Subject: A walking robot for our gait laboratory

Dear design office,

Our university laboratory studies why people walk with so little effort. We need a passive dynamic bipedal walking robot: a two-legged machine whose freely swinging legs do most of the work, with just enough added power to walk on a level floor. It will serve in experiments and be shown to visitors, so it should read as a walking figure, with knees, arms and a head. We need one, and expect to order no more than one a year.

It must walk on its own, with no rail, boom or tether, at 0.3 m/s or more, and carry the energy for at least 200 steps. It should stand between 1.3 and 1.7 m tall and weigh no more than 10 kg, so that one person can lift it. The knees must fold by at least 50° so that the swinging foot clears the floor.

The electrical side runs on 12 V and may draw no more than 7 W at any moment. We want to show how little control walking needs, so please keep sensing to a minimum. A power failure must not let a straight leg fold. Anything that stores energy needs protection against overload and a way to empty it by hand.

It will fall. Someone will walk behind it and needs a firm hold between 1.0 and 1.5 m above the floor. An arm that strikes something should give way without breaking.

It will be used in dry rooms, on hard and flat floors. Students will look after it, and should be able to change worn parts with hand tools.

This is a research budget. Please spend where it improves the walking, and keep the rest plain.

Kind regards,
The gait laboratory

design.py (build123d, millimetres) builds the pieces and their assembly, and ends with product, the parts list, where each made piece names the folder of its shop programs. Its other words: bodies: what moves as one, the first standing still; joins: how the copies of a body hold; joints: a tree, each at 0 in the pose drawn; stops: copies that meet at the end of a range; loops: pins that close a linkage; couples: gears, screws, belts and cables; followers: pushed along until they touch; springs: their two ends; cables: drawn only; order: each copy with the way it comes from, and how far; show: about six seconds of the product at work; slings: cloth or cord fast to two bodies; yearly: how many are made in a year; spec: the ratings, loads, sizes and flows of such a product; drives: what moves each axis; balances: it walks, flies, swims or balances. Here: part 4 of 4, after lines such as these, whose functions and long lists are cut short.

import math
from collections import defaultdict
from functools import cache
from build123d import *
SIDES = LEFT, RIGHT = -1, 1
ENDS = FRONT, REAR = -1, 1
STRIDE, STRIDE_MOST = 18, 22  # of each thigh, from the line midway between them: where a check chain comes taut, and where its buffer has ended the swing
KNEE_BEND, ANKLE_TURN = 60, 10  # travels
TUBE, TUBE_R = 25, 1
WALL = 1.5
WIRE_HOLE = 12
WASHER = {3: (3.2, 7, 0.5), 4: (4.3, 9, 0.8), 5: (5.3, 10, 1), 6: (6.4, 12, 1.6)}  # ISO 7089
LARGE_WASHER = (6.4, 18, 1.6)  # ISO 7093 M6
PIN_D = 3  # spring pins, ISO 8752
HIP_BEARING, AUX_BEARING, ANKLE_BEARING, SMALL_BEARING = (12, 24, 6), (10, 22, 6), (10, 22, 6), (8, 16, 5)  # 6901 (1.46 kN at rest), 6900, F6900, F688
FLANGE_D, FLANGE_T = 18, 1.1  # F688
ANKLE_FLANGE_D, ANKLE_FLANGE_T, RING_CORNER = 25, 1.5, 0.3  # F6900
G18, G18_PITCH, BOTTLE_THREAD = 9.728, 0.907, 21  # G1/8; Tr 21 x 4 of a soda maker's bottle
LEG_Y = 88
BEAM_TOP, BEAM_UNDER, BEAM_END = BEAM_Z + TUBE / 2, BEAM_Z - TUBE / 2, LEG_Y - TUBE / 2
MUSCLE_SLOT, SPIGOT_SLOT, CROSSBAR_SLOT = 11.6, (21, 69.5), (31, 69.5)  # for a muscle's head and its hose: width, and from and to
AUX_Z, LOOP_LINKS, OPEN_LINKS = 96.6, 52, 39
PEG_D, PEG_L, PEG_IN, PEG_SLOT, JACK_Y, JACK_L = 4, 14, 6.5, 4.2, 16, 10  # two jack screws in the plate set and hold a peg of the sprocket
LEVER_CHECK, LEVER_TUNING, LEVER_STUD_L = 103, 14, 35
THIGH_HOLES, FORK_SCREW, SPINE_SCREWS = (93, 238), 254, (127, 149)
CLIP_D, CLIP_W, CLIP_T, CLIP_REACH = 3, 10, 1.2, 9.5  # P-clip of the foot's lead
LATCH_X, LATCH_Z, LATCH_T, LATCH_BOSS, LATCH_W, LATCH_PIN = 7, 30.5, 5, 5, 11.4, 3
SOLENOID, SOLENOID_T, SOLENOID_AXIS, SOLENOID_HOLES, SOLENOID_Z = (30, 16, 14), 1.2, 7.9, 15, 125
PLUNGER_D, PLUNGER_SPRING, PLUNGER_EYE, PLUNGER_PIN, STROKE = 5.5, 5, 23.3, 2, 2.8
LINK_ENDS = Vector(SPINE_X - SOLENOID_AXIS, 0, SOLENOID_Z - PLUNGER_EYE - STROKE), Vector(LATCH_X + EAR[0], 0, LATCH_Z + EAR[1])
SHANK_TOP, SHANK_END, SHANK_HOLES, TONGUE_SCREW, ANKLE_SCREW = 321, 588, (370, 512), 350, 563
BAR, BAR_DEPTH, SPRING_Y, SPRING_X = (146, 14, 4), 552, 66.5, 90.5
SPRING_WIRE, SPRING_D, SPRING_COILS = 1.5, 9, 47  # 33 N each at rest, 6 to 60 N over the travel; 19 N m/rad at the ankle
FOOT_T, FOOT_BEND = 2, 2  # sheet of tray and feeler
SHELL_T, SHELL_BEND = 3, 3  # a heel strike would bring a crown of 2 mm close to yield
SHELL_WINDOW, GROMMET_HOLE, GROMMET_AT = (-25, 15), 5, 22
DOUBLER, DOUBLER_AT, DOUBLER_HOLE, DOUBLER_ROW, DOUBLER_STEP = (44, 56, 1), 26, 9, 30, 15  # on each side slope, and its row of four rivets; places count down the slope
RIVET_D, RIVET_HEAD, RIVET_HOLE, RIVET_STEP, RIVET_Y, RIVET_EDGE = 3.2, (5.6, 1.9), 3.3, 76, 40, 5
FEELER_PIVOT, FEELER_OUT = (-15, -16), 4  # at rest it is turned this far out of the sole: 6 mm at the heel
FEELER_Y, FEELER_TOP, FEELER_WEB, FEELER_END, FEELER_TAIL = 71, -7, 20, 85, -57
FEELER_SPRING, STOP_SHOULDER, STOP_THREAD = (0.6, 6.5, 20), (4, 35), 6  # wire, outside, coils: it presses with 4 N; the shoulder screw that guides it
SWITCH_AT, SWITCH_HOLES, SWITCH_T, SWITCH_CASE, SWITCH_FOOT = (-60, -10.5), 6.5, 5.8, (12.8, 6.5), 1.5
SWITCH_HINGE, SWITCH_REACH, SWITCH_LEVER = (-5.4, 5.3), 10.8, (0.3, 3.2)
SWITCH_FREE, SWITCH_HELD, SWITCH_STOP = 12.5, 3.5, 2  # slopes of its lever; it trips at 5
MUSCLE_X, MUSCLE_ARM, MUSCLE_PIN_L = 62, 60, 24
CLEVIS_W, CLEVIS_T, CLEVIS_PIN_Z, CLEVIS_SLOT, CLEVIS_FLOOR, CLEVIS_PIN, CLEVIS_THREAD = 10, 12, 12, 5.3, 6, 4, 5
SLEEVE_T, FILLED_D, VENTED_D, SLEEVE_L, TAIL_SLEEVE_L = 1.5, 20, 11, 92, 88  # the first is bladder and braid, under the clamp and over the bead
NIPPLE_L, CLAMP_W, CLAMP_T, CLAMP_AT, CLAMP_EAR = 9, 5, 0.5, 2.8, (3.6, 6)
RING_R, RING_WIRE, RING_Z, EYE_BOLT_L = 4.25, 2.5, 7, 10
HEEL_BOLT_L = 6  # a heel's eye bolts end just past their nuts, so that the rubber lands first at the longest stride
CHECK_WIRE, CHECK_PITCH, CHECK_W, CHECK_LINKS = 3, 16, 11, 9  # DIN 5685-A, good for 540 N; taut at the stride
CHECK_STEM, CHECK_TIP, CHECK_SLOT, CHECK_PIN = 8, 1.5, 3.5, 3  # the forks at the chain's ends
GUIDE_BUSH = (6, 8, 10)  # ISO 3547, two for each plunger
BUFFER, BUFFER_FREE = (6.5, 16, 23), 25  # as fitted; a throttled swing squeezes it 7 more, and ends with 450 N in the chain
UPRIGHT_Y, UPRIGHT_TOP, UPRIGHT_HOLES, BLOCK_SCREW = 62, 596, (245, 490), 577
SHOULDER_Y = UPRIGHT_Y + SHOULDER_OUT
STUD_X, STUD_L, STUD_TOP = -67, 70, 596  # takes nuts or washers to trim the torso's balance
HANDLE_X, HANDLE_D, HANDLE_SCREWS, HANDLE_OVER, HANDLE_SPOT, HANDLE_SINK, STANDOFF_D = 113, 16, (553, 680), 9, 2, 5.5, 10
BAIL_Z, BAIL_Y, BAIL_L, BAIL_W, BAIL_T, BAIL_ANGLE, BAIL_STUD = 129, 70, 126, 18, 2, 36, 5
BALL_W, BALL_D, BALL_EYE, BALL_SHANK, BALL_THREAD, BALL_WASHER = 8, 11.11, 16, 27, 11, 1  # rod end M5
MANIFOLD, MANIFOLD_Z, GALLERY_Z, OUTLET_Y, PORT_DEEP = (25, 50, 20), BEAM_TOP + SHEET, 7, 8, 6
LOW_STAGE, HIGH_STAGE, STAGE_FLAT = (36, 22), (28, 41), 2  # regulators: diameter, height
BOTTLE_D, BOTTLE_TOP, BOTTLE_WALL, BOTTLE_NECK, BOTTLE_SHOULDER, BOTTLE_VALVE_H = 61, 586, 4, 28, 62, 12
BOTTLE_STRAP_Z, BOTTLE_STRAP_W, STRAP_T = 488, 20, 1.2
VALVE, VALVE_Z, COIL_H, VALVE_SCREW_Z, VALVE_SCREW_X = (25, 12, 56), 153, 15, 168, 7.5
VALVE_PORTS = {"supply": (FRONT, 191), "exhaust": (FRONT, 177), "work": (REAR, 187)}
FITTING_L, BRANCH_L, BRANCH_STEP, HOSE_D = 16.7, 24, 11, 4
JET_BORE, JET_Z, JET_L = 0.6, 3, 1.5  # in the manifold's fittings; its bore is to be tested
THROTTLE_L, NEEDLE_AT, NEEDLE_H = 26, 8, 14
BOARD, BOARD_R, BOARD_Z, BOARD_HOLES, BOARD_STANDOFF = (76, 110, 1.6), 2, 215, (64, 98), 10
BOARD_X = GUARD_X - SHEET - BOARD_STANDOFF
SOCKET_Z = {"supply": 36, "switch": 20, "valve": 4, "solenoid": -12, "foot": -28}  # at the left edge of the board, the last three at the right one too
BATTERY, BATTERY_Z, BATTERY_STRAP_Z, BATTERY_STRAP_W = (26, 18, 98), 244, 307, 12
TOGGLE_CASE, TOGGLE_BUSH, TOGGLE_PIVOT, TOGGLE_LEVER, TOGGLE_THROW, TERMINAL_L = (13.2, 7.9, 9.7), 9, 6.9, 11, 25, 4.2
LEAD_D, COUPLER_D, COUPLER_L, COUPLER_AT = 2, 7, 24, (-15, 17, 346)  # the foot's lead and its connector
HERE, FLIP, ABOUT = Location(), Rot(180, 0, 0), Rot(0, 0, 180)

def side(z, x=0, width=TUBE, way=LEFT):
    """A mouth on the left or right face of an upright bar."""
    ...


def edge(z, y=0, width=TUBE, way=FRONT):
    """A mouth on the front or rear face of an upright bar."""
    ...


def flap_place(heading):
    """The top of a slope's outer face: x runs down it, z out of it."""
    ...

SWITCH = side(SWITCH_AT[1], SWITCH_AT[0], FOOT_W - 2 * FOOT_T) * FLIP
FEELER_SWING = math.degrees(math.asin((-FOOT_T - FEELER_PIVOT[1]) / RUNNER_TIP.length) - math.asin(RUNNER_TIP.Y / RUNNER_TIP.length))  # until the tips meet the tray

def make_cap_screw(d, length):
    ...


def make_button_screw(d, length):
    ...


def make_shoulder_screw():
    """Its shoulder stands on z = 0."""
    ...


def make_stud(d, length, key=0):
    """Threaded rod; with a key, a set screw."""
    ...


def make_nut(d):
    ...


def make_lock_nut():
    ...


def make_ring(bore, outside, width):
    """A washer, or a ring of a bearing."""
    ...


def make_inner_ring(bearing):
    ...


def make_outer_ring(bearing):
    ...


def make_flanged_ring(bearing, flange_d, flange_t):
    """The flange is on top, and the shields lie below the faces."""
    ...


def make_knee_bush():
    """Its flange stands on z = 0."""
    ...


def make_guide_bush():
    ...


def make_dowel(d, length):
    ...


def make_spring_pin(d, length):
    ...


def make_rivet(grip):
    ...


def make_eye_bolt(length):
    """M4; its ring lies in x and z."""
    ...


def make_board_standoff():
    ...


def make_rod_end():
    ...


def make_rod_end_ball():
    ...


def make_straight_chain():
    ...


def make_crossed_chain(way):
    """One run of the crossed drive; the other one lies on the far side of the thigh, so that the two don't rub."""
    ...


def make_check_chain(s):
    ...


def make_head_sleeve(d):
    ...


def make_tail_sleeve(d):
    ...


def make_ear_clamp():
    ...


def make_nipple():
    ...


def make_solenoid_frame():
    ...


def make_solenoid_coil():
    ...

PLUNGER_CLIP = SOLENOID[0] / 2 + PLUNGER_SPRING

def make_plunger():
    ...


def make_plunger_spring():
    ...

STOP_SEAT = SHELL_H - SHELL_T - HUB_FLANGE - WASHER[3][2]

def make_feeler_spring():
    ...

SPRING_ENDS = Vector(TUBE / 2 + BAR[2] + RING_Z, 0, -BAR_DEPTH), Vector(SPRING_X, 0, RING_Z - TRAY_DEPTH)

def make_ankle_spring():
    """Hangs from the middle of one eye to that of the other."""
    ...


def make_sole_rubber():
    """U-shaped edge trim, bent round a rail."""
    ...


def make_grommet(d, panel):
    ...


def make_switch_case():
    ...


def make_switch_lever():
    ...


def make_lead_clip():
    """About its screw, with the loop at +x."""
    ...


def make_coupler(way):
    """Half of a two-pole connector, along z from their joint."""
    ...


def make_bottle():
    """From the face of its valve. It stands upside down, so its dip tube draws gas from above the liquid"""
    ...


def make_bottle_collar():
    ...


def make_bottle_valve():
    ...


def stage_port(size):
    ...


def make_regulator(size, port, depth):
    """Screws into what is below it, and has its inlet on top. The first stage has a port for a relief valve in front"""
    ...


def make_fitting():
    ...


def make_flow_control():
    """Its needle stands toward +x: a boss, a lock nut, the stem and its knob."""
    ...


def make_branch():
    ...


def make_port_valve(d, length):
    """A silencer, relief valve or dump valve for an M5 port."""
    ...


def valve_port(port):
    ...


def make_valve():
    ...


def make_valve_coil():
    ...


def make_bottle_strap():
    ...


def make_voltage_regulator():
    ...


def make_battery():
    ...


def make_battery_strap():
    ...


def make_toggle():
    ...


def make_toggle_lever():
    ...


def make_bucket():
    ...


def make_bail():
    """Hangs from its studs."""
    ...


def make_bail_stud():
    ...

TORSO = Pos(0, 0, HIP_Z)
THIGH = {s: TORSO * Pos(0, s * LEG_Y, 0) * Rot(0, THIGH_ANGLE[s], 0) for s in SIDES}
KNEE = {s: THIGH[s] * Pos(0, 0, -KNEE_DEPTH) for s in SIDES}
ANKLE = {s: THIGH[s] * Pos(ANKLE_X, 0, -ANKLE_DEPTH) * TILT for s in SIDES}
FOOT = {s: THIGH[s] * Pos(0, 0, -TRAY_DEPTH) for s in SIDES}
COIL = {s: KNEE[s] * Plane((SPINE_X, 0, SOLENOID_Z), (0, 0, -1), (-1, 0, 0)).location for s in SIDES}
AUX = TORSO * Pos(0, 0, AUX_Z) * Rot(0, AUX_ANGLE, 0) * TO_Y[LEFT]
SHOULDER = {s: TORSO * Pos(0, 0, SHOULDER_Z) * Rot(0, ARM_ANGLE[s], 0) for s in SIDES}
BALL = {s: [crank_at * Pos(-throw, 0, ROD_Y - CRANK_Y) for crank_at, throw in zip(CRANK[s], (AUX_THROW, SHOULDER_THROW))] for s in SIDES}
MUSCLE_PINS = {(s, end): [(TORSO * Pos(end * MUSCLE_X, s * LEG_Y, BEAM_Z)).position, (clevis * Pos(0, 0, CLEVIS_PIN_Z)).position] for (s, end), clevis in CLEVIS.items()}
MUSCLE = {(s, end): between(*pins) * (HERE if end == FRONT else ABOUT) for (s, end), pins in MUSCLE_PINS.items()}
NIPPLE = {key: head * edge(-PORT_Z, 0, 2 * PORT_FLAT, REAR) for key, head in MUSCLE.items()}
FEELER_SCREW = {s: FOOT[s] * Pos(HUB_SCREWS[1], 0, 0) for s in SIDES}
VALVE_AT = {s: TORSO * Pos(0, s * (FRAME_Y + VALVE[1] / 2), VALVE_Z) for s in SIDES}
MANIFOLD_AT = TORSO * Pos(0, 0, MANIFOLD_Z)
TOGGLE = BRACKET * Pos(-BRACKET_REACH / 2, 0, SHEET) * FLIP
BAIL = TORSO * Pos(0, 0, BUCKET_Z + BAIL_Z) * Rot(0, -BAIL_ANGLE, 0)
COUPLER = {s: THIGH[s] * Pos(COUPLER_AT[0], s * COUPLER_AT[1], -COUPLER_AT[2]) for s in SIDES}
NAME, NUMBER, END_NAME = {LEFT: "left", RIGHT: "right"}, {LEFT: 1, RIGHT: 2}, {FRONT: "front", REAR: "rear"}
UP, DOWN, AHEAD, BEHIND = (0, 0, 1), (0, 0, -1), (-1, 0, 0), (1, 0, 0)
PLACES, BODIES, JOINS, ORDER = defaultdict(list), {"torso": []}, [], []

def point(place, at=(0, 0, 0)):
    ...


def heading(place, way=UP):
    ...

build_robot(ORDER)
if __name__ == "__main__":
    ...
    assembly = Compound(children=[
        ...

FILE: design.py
        *[place * make_cap_screw(5, 70) for place in PLACES["Cap screw M5x70"]],  # Cap screw M5x70
        *[place * make_button_screw(3, 4) for place in PLACES["Button screw M3x4"]],  # Button screw M3x4
        *[place * make_button_screw(3, 6) for place in PLACES["Button screw M3x6"]],  # Button screw M3x6
        *[place * make_button_screw(3, 8) for place in PLACES["Button screw M3x8"]],  # Button screw M3x8
        *[place * make_button_screw(3, 14) for place in PLACES["Button screw M3x14"]],  # Button screw M3x14
        *[place * make_button_screw(4, 12) for place in PLACES["Leg screw"]],  # Leg screw
        *[place * make_button_screw(4, 12) for place in PLACES["Arm screw"]],  # Arm screw
        *[place * make_button_screw(4, 12) for place in PLACES["Button screw M4x12"]],  # Button screw M4x12
        *[place * make_button_screw(4, 16) for place in PLACES["Button screw M4x16"]],  # Button screw M4x16
        *[place * make_button_screw(5, 16) for place in PLACES["Button screw M5x16"]],  # Button screw M5x16
        *[place * make_shoulder_screw() for place in PLACES["Shoulder screw"]],  # Shoulder screw
        *[place * make_stud(4, JACK_L, 2) for place in PLACES["Set screw M4x10"]],  # Set screw M4x10
        *[place * make_stud(4, LEVER_STUD_L) for place in PLACES["Lever stud"]],  # Lever stud
        *[place * make_stud(4, STUD_L) for place in PLACES["Trim stud"]],  # Trim stud
        *[place * make_nut(1.6) for place in PLACES["Nut M1.6"]],  # Nut M1.6
        *[place * make_nut(4) for place in PLACES["Nut M4"]],  # Nut M4
        *[place * make_nut(5) for place in PLACES["Thin nut M5"]],  # Thin nut M5
        *[place * make_nut(6) for place in PLACES["Switch nut"]],  # Switch nut
        *[place * make_lock_nut() for place in PLACES["Lock nut M6"]],  # Lock nut M6
        *[place * make_ring(*WASHER[3]) for place in PLACES["Washer M3"]],  # Washer M3
        *[place * make_ring(*WASHER[4]) for place in PLACES["Washer M4"]],  # Washer M4
        *[place * make_ring(*WASHER[5]) for place in PLACES["Washer M5"]],  # Washer M5
        *[place * make_ring(*WASHER[6]) for place in PLACES["Washer M6"]],  # Washer M6
        *[place * make_ring(*LARGE_WASHER) for place in PLACES["Large washer M6"]],  # Large washer M6
        *[place * make_dowel(CHECK_PIN, CHECK_STEM) for place in PLACES["Dowel 3x8"]],  # Dowel 3x8
        *[place * make_dowel(3, 12) for place in PLACES["Dowel 3x12"]],  # Dowel 3x12
        *[place * make_dowel(3, 20) for place in PLACES["Dowel 3x20"]],  # Dowel 3x20
        *[place * make_dowel(4, 12) for place in PLACES["Dowel 4x12"]],  # Dowel 4x12
        *[place * make_dowel(PEG_D, PEG_L) for place in PLACES["Dowel 4x14"]],  # Dowel 4x14
        *[place * make_dowel(CLEVIS_PIN, MUSCLE_PIN_L) for place in PLACES["Dowel 4x24"]],  # Dowel 4x24
        *[place * make_spring_pin(PLUNGER_PIN, 6) for place in PLACES["Spring pin 2x6"]],  # Spring pin 2x6
        *[place * make_spring_pin(PIN_D, 16) for place in PLACES["Spring pin 3x16"]],  # Spring pin 3x16
        *[place * make_spring_pin(PIN_D, 20) for place in PLACES["Spring pin 3x20"]],  # Spring pin 3x20
        *[place * make_spring_pin(PIN_D, 24) for place in PLACES["Spring pin 3x24"]],  # Spring pin 3x24
        *[place * make_rivet(SHELL_T + FOOT_T) for place in PLACES["Rivet"]],  # Rivet
        *[place * make_rivet(SHELL_T + DOUBLER[2]) for place in PLACES["Doubler rivet"]],  # Doubler rivet
        *[place * make_eye_bolt(EYE_BOLT_L) for place in PLACES["Eye bolt"]],  # Eye bolt
        *[place * make_eye_bolt(HEEL_BOLT_L) for place in PLACES["Heel eye bolt"]],  # Heel eye bolt
        *[place * make_guide_bush() for place in PLACES["Guide bush"]],  # Guide bush
        *[place * make_ring(*BUFFER) for place in PLACES["Check buffer"]],  # Check buffer
        *[place * make_check_chain(LEFT) for place in PLACES["Left check chain"]],  # Left check chain
        *[place * make_check_chain(RIGHT) for place in PLACES["Right check chain"]],  # Right check chain
        *[place * make_board_standoff() for place in PLACES["Board standoff"]],  # Board standoff
        *[place * make_inner_ring(HIP_BEARING) for place in PLACES["Hip bearing inner ring"]],  # Hip bearing inner ring
        *[place * make_outer_ring(HIP_BEARING) for place in PLACES["Hip bearing outer ring"]],  # Hip bearing outer ring
        *[place * make_inner_ring(AUX_BEARING) for place in PLACES["Aux bearing inner ring"]],  # Aux bearing inner ring
        *[place * make_outer_ring(AUX_BEARING) for place in PLACES["Aux bearing outer ring"]],  # Aux bearing outer ring
        *[place * make_knee_bush() for place in PLACES["Knee bush"]],  # Knee bush
        *[place * make_inner_ring(ANKLE_BEARING) for place in PLACES["Ankle bearing inner ring"]],  # Ankle bearing inner ring
        *[place * make_flanged_ring(ANKLE_BEARING, ANKLE_FLANGE_D, ANKLE_FLANGE_T) for place in PLACES["Ankle bearing outer ring"]],  # Ankle bearing outer ring
        *[place * make_inner_ring(SMALL_BEARING) for place in PLACES["Flanged bearing inner ring"]],  # Flanged bearing inner ring
        *[place * make_flanged_ring(SMALL_BEARING, FLANGE_D, FLANGE_T) for place in PLACES["Flanged bearing outer ring"]],  # Flanged bearing outer ring
        *[place * make_rod_end() for place in PLACES["Rod end"]],  # Rod end
        *[place * make_rod_end_ball() for place in PLACES["Rod end ball"]],  # Rod end ball
        *[place * make_crossed_chain(LEFT) for place in PLACES["Outer crossed chain"]],  # Outer crossed chain
        *[place * make_crossed_chain(RIGHT) for place in PLACES["Inner crossed chain"]],  # Inner crossed chain
        *[place * make_straight_chain() for place in PLACES["Straight chain"]],  # Straight chain
        *[place * make_head_sleeve(FILLED_D) for place in PLACES["Filled sleeve"]],  # Filled sleeve
        *[place * make_tail_sleeve(FILLED_D) for place in PLACES["Filled sleeve tail"]],  # Filled sleeve tail
        *[place * make_head_sleeve(VENTED_D) for place in PLACES["Vented sleeve"]],  # Vented sleeve
        *[place * make_tail_sleeve(VENTED_D) for place in PLACES["Vented sleeve tail"]],  # Vented sleeve tail
        *[place * make_ear_clamp() for place in PLACES["Ear clamp"]],  # Ear clamp
        *[place * make_nipple() for place in PLACES["Hose nipple"]],  # Hose nipple
        *[place * make_solenoid_frame() for place in PLACES["Solenoid frame"]],  # Solenoid frame
        *[place * make_solenoid_coil() for place in PLACES["Solenoid coil"]],  # Solenoid coil
        *[place * make_plunger() for place in PLACES["Solenoid plunger"]],  # Solenoid plunger
        *[place * make_plunger_spring() for place in PLACES["Solenoid spring"]],  # Solenoid spring
        *[place * make_ankle_spring() for place in PLACES["Ankle spring"]],  # Ankle spring
        *[place * make_feeler_spring() for place in PLACES["Feeler spring"]],  # Feeler spring
        *[place * make_sole_rubber() for place in PLACES["Sole rubber"]],  # Sole rubber
        *[place * make_grommet(GROMMET_HOLE, SHELL_T) for place in PLACES["Grommet"]],  # Grommet
        *[place * make_grommet(WIRE_HOLE, WALL) for place in PLACES["Tube grommet"]],  # Tube grommet
        *[place * make_switch_case() for place in PLACES["Foot switch"]],  # Foot switch
        *[place * make_switch_lever() for place in PLACES["Foot switch lever"]],  # Foot switch lever
        *[place * make_lead_clip() for place in PLACES["Lead clip"]],  # Lead clip
        *[place * make_coupler(1) for place in PLACES["Lead plug"]],  # Lead plug
        *[place * make_coupler(-1) for place in PLACES["Lead socket"]],  # Lead socket
        *[place * make_bottle() for place in PLACES["Gas bottle"]],  # Gas bottle
        *[place * make_bottle_collar() for place in PLACES["Bottle collar"]],  # Bottle collar
        *[place * make_bottle_valve() for place in PLACES["Bottle valve"]],  # Bottle valve
        *[place * make_regulator(HIGH_STAGE, BOTTLE_THREAD, BOTTLE_VALVE_H) for place in PLACES["High regulator"]],  # High regulator
        *[place * make_regulator(LOW_STAGE, G18, 8) for place in PLACES["Low regulator"]],  # Low regulator
        *[place * make_fitting() for place in PLACES["Push-in fitting"]],  # Push-in fitting
        *[place * make_flow_control() for place in PLACES["Flow control"]],  # Flow control
        *[place * make_branch() for place in PLACES["Y fitting"]],  # Y fitting
        *[place * make_port_valve(7, 12) for place in PLACES["Silencer"]],  # Silencer
        *[place * make_port_valve(8, 18) for place in PLACES["Relief valve"]],  # Relief valve
        *[place * make_port_valve(8, 18) for place in PLACES["Stage relief valve"]],  # Stage relief valve
        *[place * make_port_valve(10, 16) for place in PLACES["Dump valve"]],  # Dump valve
        *[place * make_valve() for place in PLACES["Valve"]],  # Valve
        *[place * make_valve_coil() for place in PLACES["Valve coil"]],  # Valve coil
        *[place * make_bottle_strap() for place in PLACES["Bottle strap"]],  # Bottle strap
        *[place * make_battery() for place in PLACES["Battery"]],  # Battery
        *[place * make_battery_strap() for place in PLACES["Battery strap"]],  # Battery strap
        *[place * make_voltage_regulator() for place in PLACES["Voltage regulator"]],  # Voltage regulator
        *[place * make_toggle() for place in PLACES["Main switch"]],  # Main switch
        *[place * make_toggle_lever() for place in PLACES["Main switch lever"]],  # Main switch lever
        *[place * make_bucket() for place in PLACES["Bucket"]],  # Bucket
        *[place * make_bail() for place in PLACES["Bail"]],  # Bail
        *[place * make_bail_stud() for place in PLACES["Bail stud"]],  # Bail stud
    ])


def via(body, place, at, way):
    return [body, point(place, at), heading(place, tuple(Vector(way).normalized()))]


def on_torso(at, way):
    return via("torso", TORSO, at, way)


def port(mouth, reach, way, body="torso", x=0):
    return via(body, mouth, (x, 0, reach), (0, 0, way))


def socket(name, s):
    return on_torso((BOARD_X - BOARD[2] - 3, s * (BOARD[0] / 2 - 6), BOARD_Z + SOCKET_Z[name]), (0, s, 0))


def hose(*through):
    return {"d": HOSE_D, "finish": "black plastic", "through": list(through)}


def lead(*through, finish="black plastic"):
    """Two cores in one sheath, except for the batteries' single wires."""
    return {"d": LEAD_D, "finish": finish, "through": list(through)}


def muscle_hose(valve, outlet, s, end, *through):
    """From a valve's branch, and up through the crossbar's slot to a muscle's head."""
    slot = (end * (CROSSBAR_SLOT[0] + HOSE_D + 1), s * LEG_Y, BEAM_UNDER - 8), UP
    return hose(port(VALVE_AT[valve] * valve_port("work"), BRANCH_L, 1, x=outlet * BRANCH_STEP / 2), *[on_torso(*stop) for stop in (*through, slot)], port(NIPPLE[s, end], NIPPLE_L, -1, f"{NAME[s]} {END_NAME[end]} muscle head"))


def down_to_thigh(name, s, shift):
    """From the board, past the hip in a slack loop, and into the thigh."""
    thigh = f"{NAME[s]} thigh"
    return [socket(name, s), on_torso((48 + shift, s * 52, 160), DOWN), on_torso((42 + shift, s * 48, 60), DOWN), on_torso((36 + shift, s * 44, -20), (-0.3, 0, -1)),
            via(thigh, THIGH[s], (shift, -s * 32, 12 - THIGH_HOLES[0]), (-0.3, s, -1)), via(thigh, THIGH[s], (shift, -s * 11, -THIGH_HOLES[0]), (0, s, -0.2))]

def leg_leads(s):
    thigh, shank, foot, at = f"{NAME[s]} thigh", f"{NAME[s]} shank", f"{NAME[s]} foot", THIGH[s]
    grommet = FOOT[s] * flap_place(90 if s == LEFT else 270) * Pos(GROMMET_AT, 0)
    gap, loop = WALL - TUBE / 2 + LEAD_D - 0.3, TUBE / 2 + CLIP_T + CLIP_D / 2  # ahead of the solenoid; in the clip
    return [
        lead(*down_to_thigh("solenoid", s, -2), via(thigh, at, (gap, -s * 4, 8 - SPINE_SCREWS[0]), DOWN), via(thigh, KNEE[s], (gap, -s * 4, SOLENOID_Z + 14), DOWN), via(thigh, COIL[s], (-4, s * 4, 12), (1, 0, -0.5))),
        lead(*down_to_thigh("foot", s, 2), via(thigh, at, (gap, s * 4, 4 - SPINE_SCREWS[0]), DOWN), via(thigh, KNEE[s], (gap, s * 4, SOLENOID_Z - 20), DOWN), via(thigh, at, (0, s * 4, 12 - THIGH_HOLES[1]), DOWN),
             via(thigh, at, (-1, s * 12, -THIGH_HOLES[1]), (-0.3, s, -0.3)), via(thigh, at, (-CLIP_REACH, s * loop, CLIP_W / 2 - FORK_SCREW), DOWN), via(thigh, at, (-CLIP_REACH, s * loop, -CLIP_W / 2 - FORK_SCREW), DOWN),
             via(thigh, at, (-12, s * 26, -290), (-0.2, 0, -1)), port(COUPLER[s], COUPLER_L, -1, shank), finish="grey plastic"),
        lead(port(COUPLER[s], -COUPLER_L, -1, shank), via(shank, at, (-8, s * 24, -12 - SHANK_HOLES[0]), (1, s * 0.3, 0.3)), via(shank, at, (0, s * 11, -SHANK_HOLES[0]), (0, -s, 0)), via(shank, at, (0, 0, -20 - SHANK_HOLES[0]), DOWN),
             via(shank, at, (0, 0, 20 - SHANK_HOLES[1]), DOWN), via(shank, at, (0, -s * 12, -SHANK_HOLES[1]), (0, -s, -0.2)), via(shank, at, (-30, -s * 46, -555), DOWN), port(grommet, 12, -1, foot), port(grommet, -2 - SHELL_T, -1, foot),
             via(foot, FOOT[s], (-38, -s * 27, 6), AHEAD), via(foot, FOOT[s], (SWITCH_AT[0], -44, -4), (0, -1, -0.3)), via(foot, FOOT[s] * SWITCH, (0, -SWITCH_FOOT - 2.5, SWITCH_T / 2 + 0.6), DOWN), finish="grey plastic"),
        lead(socket("valve", s), on_torso((44, s * 68, BOARD_Z + 3), (-0.6, s, 0)), via("torso", VALVE_AT[s], (COIL_H / 2, 0, VALVE[2] + COIL_H / 2), AHEAD)),
        hose(port(MANIFOLD_AT * edge(GALLERY_Z, s * OUTLET_Y, MANIFOLD[0]), FITTING_L, 1), on_torso((-70, s * 16, 152), (-1, s * 0.4, 0)), on_torso((-100, s * 46, 162), (0, s, 0.5)), on_torso((-74, s * 72, 185), (1, s * 0.45, 0.4)),
             port(VALVE_AT[s] * valve_port("supply"), THROTTLE_L, -1)),
    ]


def terminal(s, x):
    return (TUBE + BATTERY[0]) / 2 + x, s * UPRIGHT_Y, BATTERY_Z + BATTERY[2]


CABLES = [
    *leg_leads(LEFT), *leg_leads(RIGHT),
    muscle_hose(LEFT, -1, LEFT, FRONT, ((82, -98, 178), (0.2, -0.6, -1)), ((40, -126, 116), (-1, -0.1, -0.9)), ((-30, -132, 78), (-1, -0.1, -0.2)), ((-76, -136, 82), (-1, 0.3, 0.5)), ((-84, -116, 100), (0.4, 1, 0.2)), ((-52, -104, 96), (1, 0.3, 0))),
    muscle_hose(LEFT, 1, RIGHT, REAR, ((74, -62, 170), (0.5, 1, -0.5)), ((82, -10, 135), (0, 1, -0.6)), ((56, 58, 100), (-0.6, 1, -0.3))),
    muscle_hose(RIGHT, -1, LEFT, REAR, ((80, 64, 180), (0.5, -1, -0.5)), ((90, 10, 138), (0, -1, -0.7)), ((58, -58, 100), (-0.7, -1, -0.3))),
    muscle_hose(RIGHT, 1, RIGHT, FRONT, ((66, 62, 160), (0, -0.4, -1)), ((50, 34, 90), (-0.6, -0.4, -1)), ((0, 16, 52), AHEAD), ((-46, 48, 80), (-0.2, 1, 0.6))),
    lead(on_torso(terminal(LEFT, 7), UP), on_torso((52, -62, 338), (1, 0, -1)), on_torso((76, -56, 292), DOWN), on_torso((54, -54, 256), (-0.5, 1, -0.5)), [*socket("supply", LEFT)[:2], [0, 1, 0]], finish="red plastic"),
    lead(on_torso(terminal(RIGHT, 7), UP), on_torso((46, 44, 345), (0.2, -1, -0.6)), on_torso((44, -36, 305), (0, -1, -0.8)), on_torso((46, -52, 268), DOWN), [*socket("supply", LEFT)[:2], [0, 1, 0]]),
    lead(on_torso(terminal(LEFT, -5), UP), on_torso((30, -40, 358), (0.6, 1, 0)), on_torso((40, 0, 352), (0, 1, 0)), on_torso((30, 40, 358), (-0.6, 1, 0)), on_torso(terminal(RIGHT, -5), DOWN)),
    lead(socket("switch", LEFT), on_torso((34, -46, 232), AHEAD), on_torso((6, -38, 238), (-1, 0, 0.4)), on_torso((0, -UPRIGHT_Y + 11, UPRIGHT_HOLES[0]), (0, -1, 0.2)), on_torso((0, -UPRIGHT_Y, UPRIGHT_HOLES[0] + 20), UP),
         on_torso((0, -UPRIGHT_Y, UPRIGHT_HOLES[1] - 20), UP), on_torso((-1, -12 - UPRIGHT_Y, UPRIGHT_HOLES[1]), (-0.3, -1, 0.3)), on_torso((-22, -80, 502), (-1, 0.2, 0.6)), on_torso((-52, -64, 524), (-1, 0.7, 0.2)),
         via("torso", TOGGLE, (-2.4, 0, -TOGGLE_CASE[2] - TERMINAL_L), UP)),
    {"d": 1.5, "finish": "white cotton", "through": [via("torso", BAIL, (0, 0, -BAIL_L), DOWN), on_torso((76, -3, 698), (-0.3, 0, -1)), on_torso((66, -STANDOFF_D / 2 - 1, HANDLE_SCREWS[1]), (-0.6, 0, -1))]},
]


def made(folder, material="aluminium 6061-T6", finish="aluminium"):
    return {"folder": folder, "material": material, "finish": finish}


def bought(name, material, finish, grams, *threads, **words):
    return {"bought": name, "material": material, "finish": finish, "grams": grams, **({"threads": list(threads)} if threads else {}), **words}


def thread(male, d, pitch, mouth, depth):
    return {"male": male, "d": d, "pitch": pitch, "from": point(mouth), "to": point(mouth, (0, 0, -depth))}


BLUE, EXTRUSION, HARD, SHEET_METAL = "#a6d9f2 paint", "aluminium 6063-T6", "aluminium 7075-T6", "aluminium 5052-H32"
STAINLESS, TOUGH = "stainless steel 303", "alloy steel 42CrMo4"  # the latter as sold, quenched and tempered
M5_STEM, G18_STEM = thread(True, 5, 0.8, HERE, 4), thread(True, G18, G18_PITCH, HERE, 7)
SOLENOID_NAME = "pull solenoid 12 V, 5 W, frame 30 x 16 x 14, with return spring"
SWITCH_NAME, TOGGLE_NAME = "subminiature microswitch with lever, 13 x 6, 3 A", "miniature toggle switch, on-off, 3 A, bush M6 x 0.75"
SLEEVE_NAME, ROD_END_NAME = "pneumatic muscle actuator sleeve, latex bladder in nylon braid, 11 mm, 8 bar", "rod end with ball, female M5, bore 5"
BOTTLE_NAME, VALVE_NAME = "CO2 cylinder 425 g, aluminium, 58 bar, with dip tube, burst disc and pin valve Tr 21 x 4", "pneumatic solenoid valve 3/2, M5, 12 V DC 1 W, closed at rest, 8 bar"
BUCKET_NAME, F688, COUPLER_NAME = "toy bucket 1.5 l with swing handle", "flanged ball bearing F688-ZZ, 8 x 16 x 5", "keyed in-line connector, 2 poles, 3 A"
F6900, CHECK_CHAIN_NAME = "flanged ball bearing F6900-ZZ, 10 x 22 x 6", f"link chain DIN5685-A {CHECK_WIRE} x {CHECK_PITCH}, {CHECK_LINKS} links, 55 kg, zinc-plated"

PIECES = {
    "Waist beam": made("waist_beam", EXTRUSION, BLUE),
    "Hip post": made("hip_post", finish=BLUE),
    "Crossbar": made("crossbar", EXTRUSION, BLUE),
    "Tube plug": made("tube_plug"),
    "Hip axle": made("hip_axle", STAINLESS, "stainless steel"),
    "Aux shaft": made("aux_shaft", TOUGH, "steel"),
    "Hip sprocket": made("hip_sprocket", HARD),
    "Aux sprocket": made("aux_sprocket", HARD),
    "Outer aux sprocket": made("outer_aux_sprocket", HARD),
    "Chain shoe": made("chain_shoe", "acetal (POM)", "black plastic"),
    "Thigh": made("thigh", EXTRUSION, BLUE),
    "Thigh plug": made("thigh_plug"),
    "Hip plate": made("hip_plate", finish=BLUE),
    "Thigh lever": made("thigh_lever"),
    "Check post": made("check_post", TOUGH, "steel"),
    "Check plunger": made("check_plunger", TOUGH, "steel"),
    "Knee fork": made("knee_fork", HARD),
    "Knee tongue": made("knee_tongue", HARD),
    "Knee pin": made("knee_pin", TOUGH, "steel"),
    "Latch": made("latch", TOUGH, "steel"),
    "Latch link": made("latch_link", "stainless steel 304", "stainless steel"),
    "Knee pad": made("knee_pad", "rubber NBR", "black rubber"),
    "Knee shim": made("knee_shim", "stainless steel 304", "stainless steel"),
    "Bend pad": made("bend_pad", "rubber NBR", "black rubber"),
    "Shank": made("shank", EXTRUSION, BLUE),
    "Right shank": made("right_shank", EXTRUSION, BLUE),
    "Ankle block": made("ankle_block"),
    "Ankle pin": made("ankle_pin", TOUGH, "steel"),
    "Ankle spacer": made("ankle_spacer"),
    "Ankle hub": made("ankle_hub"),
    "Spring bar": made("spring_bar"),
    "Foot shell": made("foot_shell", SHEET_METAL),
    "Foot doubler": made("foot_doubler", SHEET_METAL),
    "Sole tray": made("sole_tray", SHEET_METAL),
    "Feeler": made("feeler", SHEET_METAL),
    "Feeler pivot": made("feeler_pivot", "brass C360", "brass"),
    "Clevis": made("clevis", HARD, "black anodised"),
    "Muscle head": made("muscle_head"),
    "Muscle tail": made("muscle_tail"),
    "Upright": made("upright", EXTRUSION),
    "Shoulder block": made("shoulder_block"),
    "Frame side": made("frame_side"),
    "Front bar": made("front_bar"),
    "Rear bar": made("rear_bar"),
    "Neck": made("neck", EXTRUSION),
    "Neck plug": made("neck_plug"),
    "Bottle saddle": made("bottle_saddle", "acetal (POM)", "white plastic"),
    "Handle": made("handle"),
    "Handle standoff": made("handle_standoff", finish="black anodised"),
    "Manifold": made("manifold", finish="black anodised"),
    "Board guard": made("board_guard", SHEET_METAL),
    "Control board": made("control_board", "FR4", "green"),
    "Switch bracket": made("switch_bracket", SHEET_METAL),
    "Arm": made("arm", EXTRUSION),
    "Arm head": made("arm_head"),
    "Shoulder shaft": made("shoulder_shaft", TOUGH, "steel"),
    "Aux crank": made("aux_crank", HARD),
    "Shoulder crank": made("shoulder_crank", HARD),
    "Push rod": made("push_rod", "stainless steel 304", "stainless steel"),
    "Rod stud": made("rod_stud", "stainless steel 304", "stainless steel"),
    "Cap screw M1.6x10": {"bought": "ISO4762 M1.6x10"},
    "Cap screw M3x18": {"bought": "ISO4762 M3x18", "finish": "stainless steel"},
    "Cap screw M4x12": {"bought": "ISO4762 M4x12"},
    "Cap screw M4x16": {"bought": "ISO4762 M4x16"},
    "Cap screw M4x40": {"bought": "ISO4762 M4x40"},
    "Cap screw M5x10": {"bought": "ISO4762 M5x10", "finish": "blackened steel"},
    "Cap screw M5x30": {"bought": "ISO4762 M5x30"},
    "Cap screw M5x70": {"bought": "ISO4762 M5x70"},
    "Button screw M3x4": {"bought": "ISO7380 M3x4", "finish": "stainless steel"},
    "Button screw M3x6": {"bought": "ISO7380 M3x6", "finish": "stainless steel"},
    "Button screw M3x8": {"bought": "ISO7380 M3x8", "finish": "stainless steel"},
    "Button screw M3x14": {"bought": "ISO7380 M3x14", "finish": "stainless steel"},
    "Leg screw": {"bought": "ISO7380 M4x12", "finish": "brass"},
    "Arm screw": {"bought": "ISO7380 M4x12", "finish": "brass"},
    "Button screw M4x12": {"bought": "ISO7380 M4x12", "finish": "stainless steel"},
    "Button screw M4x16": {"bought": "ISO7380 M4x16", "finish": "stainless steel"},
    "Button screw M5x16": {"bought": "ISO7380 M5x16", "finish": "stainless steel"},
    "Shoulder screw": bought("shoulder screw {} x {}, M3, 12.9".format(*STOP_SHOULDER), "alloy steel 12.9", "blackened steel", 4.6, thread(True, 3, 0.5, HERE, STOP_THREAD)),
    "Set screw M4x10": {"bought": f"ISO4026 M4x{JACK_L}"},
    "Lever stud": {"bought": f"ROD M4x{LEVER_STUD_L}"},
    "Trim stud": {"bought": f"ROD M4x{STUD_L}"},
    "Nut M1.6": {"bought": "ISO4032 M1.6"},
    "Nut M4": {"bought": "ISO4032 M4"},
    "Thin nut M5": {"bought": "ISO4035 M5"},
    "Switch nut": {"bought": "ISO4035 M6x0.75"},
    "Lock nut M6": {"bought": "ISO7040 M6"},
    "Washer M3": {"bought": "ISO7089 M3"},
    "Washer M4": {"bought": "ISO7089 M4"},
    "Washer M5": {"bought": "ISO7089 M5"},
    "Washer M6": {"bought": "ISO7089 M6"},
    "Large washer M6": bought("large or penny washer ISO7093 M6, 18 x 1.6, zinc steel", "zinc steel", "zinc steel", 2.8),
    "Dowel 3x8": bought("dowel ISO 8734 3 x 8, hardened", "hardened steel", "steel", 0.44),
    "Dowel 3x12": bought("dowel ISO 8734 3 x 12, hardened", "hardened steel", "steel", 0.66),
    "Dowel 3x20": bought("dowel ISO 8734 3 x 20, hardened", "hardened steel", "steel", 1.1),
    "Dowel 4x12": bought("dowel ISO 8734 4 x 12, hardened", "hardened steel", "steel", 1.18),
    "Dowel 4x14": bought("dowel ISO 8734 4 x 14, hardened", "hardened steel", "steel", 1.38),
    "Dowel 4x24": bought("dowel ISO 8734 4 x 24, hardened", "hardened steel", "steel", 2.36),
    "Spring pin 2x6": bought("slotted spring pin ISO 8752 2 x 6", "spring steel", "steel", 0.1, flexible=True),
    "Spring pin 3x16": bought("slotted spring pin ISO 8752 3 x 16, heavy duty, 6.32 kN", "spring steel", "steel", 0.53, flexible=True),
    "Spring pin 3x20": bought("slotted spring pin ISO 8752 3 x 20, heavy duty, 6.32 kN", "spring steel", "steel", 0.66, flexible=True),
    "Spring pin 3x24": bought("slotted spring pin ISO 8752 3 x 24, heavy duty, 6.32 kN", "spring steel", "steel", 0.8, flexible=True),
    "Rivet": {"bought": f"RIVET {RIVET_D}x{SHELL_T + FOOT_T}", "material": "aluminium", "finish": "aluminium"},
    "Doubler rivet": {"bought": f"RIVET {RIVET_D}x{SHELL_T + DOUBLER[2]}", "material": "aluminium", "finish": "aluminium"},
    "Eye bolt": bought(f"eye bolt M4 x {EYE_BOLT_L}", "mild steel", "zinc steel", 2.5, thread(True, 4, 0.7, HERE, EYE_BOLT_L)),
    "Heel eye bolt": bought(f"eye bolt M4 x {HEEL_BOLT_L}", "mild steel", "zinc steel", 2.2, thread(True, 4, 0.7, HERE, HEEL_BOLT_L)),
    "Guide bush": bought("wrapped composite bush {} x {} x {}".format(*GUIDE_BUSH), "mild steel strip with sintered bronze and PTFE lining", "tin-plated steel", 1.65),
    "Check buffer": bought(f"hollow rubber buffer {BUFFER[1]} x {BUFFER[0]} x {BUFFER_FREE}, polyurethane, 70 Shore A", "polyurethane rubber", "black rubber", 4.8),
    "Left check chain": bought(CHECK_CHAIN_NAME, "mild steel", "zinc steel", 24),
    "Right check chain": bought(CHECK_CHAIN_NAME, "mild steel", "zinc steel", 24),
    "Board standoff": bought("brass spacer M3 x 10, hexagon, tapped through", "brass", "brass", 1.76, thread(False, 3, 0.5, FLIP, BOARD_STANDOFF)),
    "Hip bearing inner ring": {"bought": "BEARING 6901"},
    "Hip bearing outer ring": {"bought": "BEARING 6901"},
    "Aux bearing inner ring": {"bought": "BEARING 6900"},
    "Aux bearing outer ring": {"bought": "BEARING 6900"},
    "Knee bush": bought("flanged composite bush 8 x 10 x 5.5, flange 15", "mild steel strip with sintered bronze and PTFE lining", "tin-plated steel", 1.9),
    "Ankle bearing inner ring": bought(F6900, "bearing steel", "steel", 3.4),
    "Ankle bearing outer ring": bought(F6900, "bearing steel", "steel", 7.7),
    "Flanged bearing inner ring": bought(F688, "bearing steel", "steel", 1.4),
    "Flanged bearing outer ring": bought(F688, "bearing steel", "steel", 3),
    "Rod end": bought(ROD_END_NAME, "zinc steel", "zinc steel", 12.2, thread(False, 5, 0.8, Pos(0, 0, -BALL_SHANK) * FLIP, BALL_THREAD)),
    "Rod end ball": bought(ROD_END_NAME, "bearing steel", "chrome", 3.8),
    "Outer crossed chain": bought(f"roller chain 04C-1, simplex, {OPEN_LINKS} pitches, with two connecting links", "steel", "dark grey steel", 35),
    "Inner crossed chain": bought(f"roller chain 04C-1, simplex, {OPEN_LINKS} pitches, with two connecting links", "steel", "dark grey steel", 35),
    "Straight chain": bought(f"roller chain 04C-1, simplex, {LOOP_LINKS} pitches", "steel", "dark grey steel", 46),
    "Filled sleeve": bought(SLEEVE_NAME, "rubber NR", "black fabric", 5),
    "Filled sleeve tail": bought(SLEEVE_NAME, "rubber NR", "black fabric", 5),
    "Vented sleeve": bought(SLEEVE_NAME, "rubber NR", "black fabric", 5),
    "Vented sleeve tail": bought(SLEEVE_NAME, "rubber NR", "black fabric", 5),
    "Ear clamp": bought("stepless single-ear hose clamp 11.8, shuts to 10.1, band 5 x 0.5", "stainless steel", "stainless steel", 0.9),
    "Hose nipple": bought("barbed fitting M3 for 4 mm tube, with sealing ring", "brass", "nickel", 0.8, thread(True, 3, 0.5, HERE, 3)),
    "Solenoid frame": bought(SOLENOID_NAME, "zinc steel", "zinc steel", 10.4, *[thread(False, 3, 0.5, Pos(end * SOLENOID_HOLES / 2, 0, 0) * FLIP, SOLENOID_T) for end in ENDS]),
    "Solenoid coil": bought(SOLENOID_NAME, "copper wire", "black plastic", 14),
    "Solenoid plunger": bought(SOLENOID_NAME, "nickel-plated steel", "steel", 6),
    "Solenoid spring": bought(SOLENOID_NAME, "spring steel", "steel", 0.13, flexible=True),
    "Ankle spring": bought(f"extension spring, wire {SPRING_WIRE}, {SPRING_D} outside, {SPRING_COILS} coils, free length 82.5, 2.5 N/mm", "spring steel", "blackened steel", 16),
    "Feeler spring": bought("compression spring, wire {}, {} outside, {} coils, free length 45, 0.32 N/mm".format(*FEELER_SPRING), "spring steel", "steel", 0.82),
    "Sole rubber": bought("rubber edge trim, U section for 2 mm sheet, cut to length", "rubber EPDM", "light grey rubber", 4),
    "Grommet": bought("rubber grommet for a 5 mm hole, 5 x 3, 3 mm panel", "rubber", "black rubber", 0.2, flexible=True),
    "Tube grommet": bought("rubber grommet for a 12 mm hole, 12 x 9, 1.5 mm panel", "rubber", "black rubber", 0.45, flexible=True),
    "Foot switch": bought(SWITCH_NAME, "pbt", "black plastic", 0.5),
    "Foot switch lever": bought(SWITCH_NAME, "stainless steel 301", "stainless steel", 0.1),
    "Lead clip": bought("nylon P-clip 3 mm, 10 wide, M4, black", "pa6", "black plastic", 0.5, flexible=True),
    "Lead plug": bought(COUPLER_NAME, "PA6", "yellow plastic", 1.5),
    "Lead socket": bought(COUPLER_NAME, "PA6", "black plastic", 1.5),
    "Gas bottle": bought(BOTTLE_NAME, "aluminium", "aluminium", 1080),
    "Bottle collar": bought(BOTTLE_NAME, "PP", "black plastic", 15),
    "Bottle valve": bought(BOTTLE_NAME, "brass", "brass", 80, thread(True, BOTTLE_THREAD, 4, HERE, BOTTLE_VALVE_H - 1)),
    "High regulator": bought("CO2 pressure regulator, 58 to 12 bar, Tr 21 x 4 to G1/8, with M5 relief port", "brass", "nickel", 150, G18_STEM,
                             thread(False, BOTTLE_THREAD, 4, Pos(0, 0, HIGH_STAGE[1]), BOTTLE_VALVE_H), thread(False, 5, 0.8, stage_port(HIGH_STAGE), PORT_DEEP)),
    "Low regulator": bought("miniature pressure regulator, 20 bar at most to 6 bar, G1/8", "brass", "nickel", 120, G18_STEM, thread(False, G18, G18_PITCH, Pos(0, 0, LOW_STAGE[1]), 8)),
    "Push-in fitting": bought(f"push-in pneumatic fitting M5, 4 mm tube, straight, with fixed {JET_BORE} mm jet, 10 bar", "brass", "nickel", 7.7, M5_STEM),
    "Flow control": bought("pneumatic flow control M5, 4 mm tube, straight, needle with lock nut, 10 bar", "brass", "nickel", 13, M5_STEM),
    "Y fitting": bought("push-in pneumatic Y fitting M5, two 4 mm tubes, swivelling, 10 bar", "pbt", "white plastic", 8, M5_STEM),
    "Silencer": bought("pneumatic silencer M5, sintered bronze", "bronze", "brass", 3, M5_STEM),
    "Relief valve": bought("pressure relief valve M5, 7 bar", "brass", "brass", 8, M5_STEM),
    "Stage relief valve": bought("pressure relief valve M5, 15 bar", "brass", "brass", 8, M5_STEM),
    "Dump valve": bought("manual bleed valve M5, knurled", "brass", "nickel", 8, M5_STEM),
    "Valve": bought(VALVE_NAME, "aluminium", "white plastic", 38, *[thread(False, 5, 0.8, valve_port(name), PORT_DEEP) for name in VALVE_PORTS]),
    "Valve coil": bought(VALVE_NAME, "copper wire", "black plastic", 12),
    "Bottle strap": bought(f"hook-and-loop strap {BOTTLE_STRAP_W} mm", "webbing", "black fabric", 5, flexible=True),
    "Battery": bought("NiMH battery pack 6 V, 0.8 Ah, with resettable fuse and leads", "NiMH cells in a sleeve", "#1560d0 plastic", 90),
    "Battery strap": bought(f"hook-and-loop strap {BATTERY_STRAP_W} mm", "webbing", "black fabric", 2, flexible=True),
    "Voltage regulator": bought("step-down regulator module 12 V, 1 A, at least 92% efficient at 0.5 A, surface-mounted", "FR4", "green", 2.5),
    "Main switch": bought(TOGGLE_NAME, "brass", "black plastic", 3.4, thread(True, 6, 0.75, FLIP, TOGGLE_BUSH)),
    "Main switch lever": bought(TOGGLE_NAME, "brass", "chrome", 0.9),
    "Bucket": bought(BUCKET_NAME, "PP", "#3f7fd0 plastic", 92),
    "Bail": bought(BUCKET_NAME, "PP", "#1c86d8 plastic", 10),
    "Bail stud": bought(BUCKET_NAME, "PP", "white plastic", 0.2),
}

JOINTS, STOPS, LOOPS, SPRINGS, FOLLOWERS = [], [], [], [], []
ACROSS = [0, 1, 0]


def hinge(name, on, moves, at, axis=ACROSS, **words):
    JOINTS.append({"name": name, "type": "hinge", "on": on, "moves": moves, "at": list(at), "axis": axis, **words})


hinge("hip", "torso", "left thigh", point(THIGH[LEFT]), range=[-STRIDE - STRIDE_MOST, STRIDE_MOST - STRIDE])
hinge("aux shaft", "torso", "aux shaft", point(AUX))
hinge("right hip", "torso", "right thigh", point(THIGH[RIGHT]))
hinge("main switch", "torso", "switch lever", point(TOGGLE, (0, 0, TOGGLE_PIVOT)), heading(TOGGLE, ACROSS), range=[0, TOGGLE_THROW], holds_by=["Main switch-1", "Main switch lever-1"])
for k, s in enumerate(SIDES, 1):
    thigh, shank, foot, latch, plunger, arm, rod = [f"{NAME[s]} {link}" for link in ("thigh", "shank", "foot", "latch", "plunger", "arm", "push rod")]
    knee, ankle, solenoid, feeler, switch = [f"{NAME[s]} {joint}" for joint in ("knee", "ankle", "solenoid", "feeler", "foot switch")]
    JOINTS.append({"name": solenoid, "type": "slide", "on": thigh, "moves": plunger, "at": point(COIL[s], (0, 0, SOLENOID_AXIS)), "axis": heading(KNEE[s]), "range": [0, STROKE]})
    hinge(latch, thigh, latch, point(KNEE[s], (LATCH_X, 0, LATCH_Z)))
    hinge(f"{latch} link", plunger, f"{latch} link", point(KNEE[s], LINK_ENDS[0]))
    LOOPS.append({"between": [f"{latch} link", latch], "at": point(KNEE[s], LINK_ENDS[1]), "axis": ACROSS})
    SPRINGS.append({"copy": f"Solenoid spring-{k}", "from": [thigh, point(COIL[s], (SOLENOID[0] / 2, 0, SOLENOID_AXIS))], "to": [plunger, point(COIL[s], (PLUNGER_CLIP + STROKE, 0, SOLENOID_AXIS))]})
    # The knee has no drive: it swings by the shank's weight and momentum, between its two pads
    hinge(knee, thigh, shank, point(KNEE[s]), [0, -1, 0], range=[0, KNEE_BEND], after={solenoid: STROKE}, holds_by="load")
    hinge(ankle, shank, foot, point(ANKLE[s]), heading(ANKLE[s]), range=[-ANKLE_TURN, ANKLE_TURN], lifted=True)
    hinge(feeler, foot, feeler, point(FOOT[s] * side(FEELER_PIVOT[1], FEELER_PIVOT[0], 0)), [0, -1, 0], range=[0, round(FEELER_SWING, 1)])
    hinge(switch, foot, f"{NAME[s]} switch lever", point(FOOT[s] * SWITCH, (*SWITCH_HINGE, SWITCH_T / 2)), heading(FOOT[s] * SWITCH, DOWN), range=[SWITCH_HELD - SWITCH_FREE, SWITCH_HELD - SWITCH_STOP])
    FOLLOWERS.append({"joint": switch, "between": [f"Foot switch lever-{k}", f"Feeler-{k}"], "toward": -1})
    SPRINGS.append({"copy": f"Feeler spring-{k}", "from": [foot, point(FEELER_SCREW[s], (0, 0, STOP_SEAT))], "to": [feeler, point(FEELER_SCREW[s], (0, 0, FEELER_TOP))]})
    STOPS += [{"joint": feeler, "at": 0, "between": [f"Feeler-{k}", f"Shoulder screw-{k}"]}, {"joint": feeler, "at": round(FEELER_SWING, 1), "between": [f"Feeler-{k}", f"Sole tray-{k}"]}]
    STOPS += [{"joint": knee, "at": 0, "between": [f"Knee tongue-{k}", f"Knee pad-{k}"]}, {"joint": knee, "at": KNEE_BEND, "between": [f"Knee tongue-{k}", f"Bend pad-{k}"]}]
    STOPS += [{"joint": ankle, "at": way * ANKLE_TURN, "between": [f"Dowel 3x12-{k}", f"Ankle block-{k}"]} for way in SIDES]
    for n, way in enumerate(SIDES, 2 * k - 1):
        upper, lower = [point(THIGH[s] * Pos(0, way * SPRING_Y, 0), tuple(eye)) for eye in SPRING_ENDS]
        SPRINGS.append({"copy": f"Ankle spring-{n}", "from": [shank, upper], "to": [foot, lower]})
    hinge(f"{NAME[s]} shoulder", "torso", arm, point(SHOULDER[s], (0, s * SHOULDER_Y, 0)))
    hinge(rod, "aux shaft", rod, point(BALL[s][0]))
    LOOPS.append({"between": [rod, arm], "at": point(BALL[s][1]), "axis": ACROSS})
    for end in ENDS:
        muscle, (upper, lower) = f"{NAME[s]} {END_NAME[end]} muscle", MUSCLE_PINS[s, end]
        # A muscle shortens as it swells
        hinge(f"{muscle} swing", "torso", f"{muscle} head", upper)
        JOINTS.append({"name": muscle, "type": "slide", "on": f"{muscle} head", "moves": f"{muscle} tail", "at": list(upper), "axis": heading(MUSCLE[s, end])})
        LOOPS.append({"between": [f"{muscle} tail", thigh], "at": list(lower), "axis": ACROSS})


def stride(swinging, hip_from, hip_to):
    """One step: the other heel lands and the latch lets go, 50 ms before the valves change over; the knee bends as the muscles throw its thigh forward, and the latch catches it again."""
    leg, other, hip = NAME[swinging], NAME[-swinging], lambda share: hip_from + share * (hip_to - hip_from)
    return [{"move": {"hip": hip(0), f"{other} feeler": FEELER_OUT, f"{leg} solenoid": STROKE}, "seconds": 0.15},
            {"move": {"hip": hip(0.45), f"{leg} knee": 50, f"{other} ankle": 4 * swinging}, "seconds": 0.6},
            {"move": {"hip": hip(1), f"{leg} knee": 0, f"{other} ankle": 0, f"{other} feeler": 0}, "seconds": 0.6},
            {"move": {"hip": hip(1), f"{leg} solenoid": 0}, "seconds": 0.15}]


product = {
    "name": "Passive-dynamic walking robot",
    "yearly": 1,
    "pieces": PIECES,
    "bodies": BODIES,
    "joins": JOINS,
    "joints": JOINTS,
    "stops": STOPS,
    "loops": LOOPS,
    "springs": SPRINGS,
    "followers": FOLLOWERS,
    # Each check chain is pinned to the pelvis and to a thigh: it folds, and stops the thigh when taut
    "slings": [[f"{NAME[s].title()} check chain-1", "torso", f"{NAME[s]} thigh"] for s in SIDES],
    "couples": [
        {"follows": "aux shaft", "drive": "hip", "between": ["Outer aux sprocket-1", "Hip sprocket-3"], "belt": "Outer crossed chain-1", "crossed": True},
        {"follows": "aux shaft", "drive": "hip", "between": ["Aux sprocket-1", "Hip sprocket-1"], "belt": "Inner crossed chain-1", "crossed": True},
        {"follows": "right hip", "drive": "aux shaft", "between": ["Hip sprocket-2", "Aux sprocket-2"], "belt": "Straight chain-1"},
    ],
    # Two muscles pull at a time on arms of 60 mm, each with about 280 N when stretched, 100 N at mid-stroke and nothing at 36% shorter.
    # Their braid is 149 long. At the 18 degree stride the filled ones are 30% and 27% shorter and hold 5.2 N m, of which leg and arms ask 4.3.
    "drives": [{"joint": "hip", "by": ["Filled sleeve-1", "Filled sleeve tail-1"], "rated": 12, "peak": 33, "speed": 100},
               *[{"joint": f"{NAME[s]} solenoid", "by": [f"Solenoid frame-{k}", f"Solenoid plunger-{k}"], "rated": 3, "peak": 8, "speed": 100} for k, s in enumerate(SIDES, 1)]],
    "balances": True,
    # 12 V, 1 A: two 6 V packs in series, to the board's supply socket; a 1.6 A fuse and the main switch, which cuts every coil, lie in the plus line.
    #   Fresh packs give about 14 V: the step-down module on the board holds all coils at 12 V, and the controller never fires both knee solenoids at once.
    #   Without power both valves vent and both knees stay latched.
    #   Each kind of lead has a plug of its own: JST XH with 2 ways for the supply, 3 for the switch and 4 for a solenoid; JST PH with 3 for a valve and 2 for a foot.
    #   Valves, 0.09 A each: transistors Q1 and Q3 with flyback diodes, by the leads from the valve sockets.
    #   Knee solenoids, 0.42 A each for 0.4 s a step: Q2 and Q4 with flyback diodes, by the leads into the thighs.
    # 5 V, 30 mA: regulator U2, for the controller U1 and the pull-ups of the two foot switches, whose leads run down the legs.
    #   Each switch is wired by its normally closed contact, which makes when the feeler lets go of it.
    # Gas, 6 bar: bottle, two regulators with a relief valve behind each, manifold, a hose to a flow control on each valve, and from each valve to one front and one rear muscle.
    #   Each needle is opened from shut until a step takes 0.8 s, and locked. However far it is open, the jet of 0.6 mm in the manifold's fitting lets only 3.6 J into a step, of the 10 J that the muscles could give. They vent freely.
    #   Backing the bottle off by a turn shuts its pin valve; the dump valve then empties the lines.
    "cables": CABLES,
    "order": ORDER,
    "show": 2 * (stride(RIGHT, 0, -2 * STRIDE) + stride(LEFT, -2 * STRIDE, 0)),
    "spec": {"size": [None, None, 1500], "grams": 8000, "volts": 12, "watts": 7,
             "flows": [{"of": "carbon dioxide", "bar": 6, "in": point(MANIFOLD_AT, (0, 0, GALLERY_Z + 3)), "out": point(MANIFOLD_AT * edge(GALLERY_Z, s * OUTLET_Y, MANIFOLD[0]), (0, 0, 1)), "bore": 2} for s in SIDES]},
}
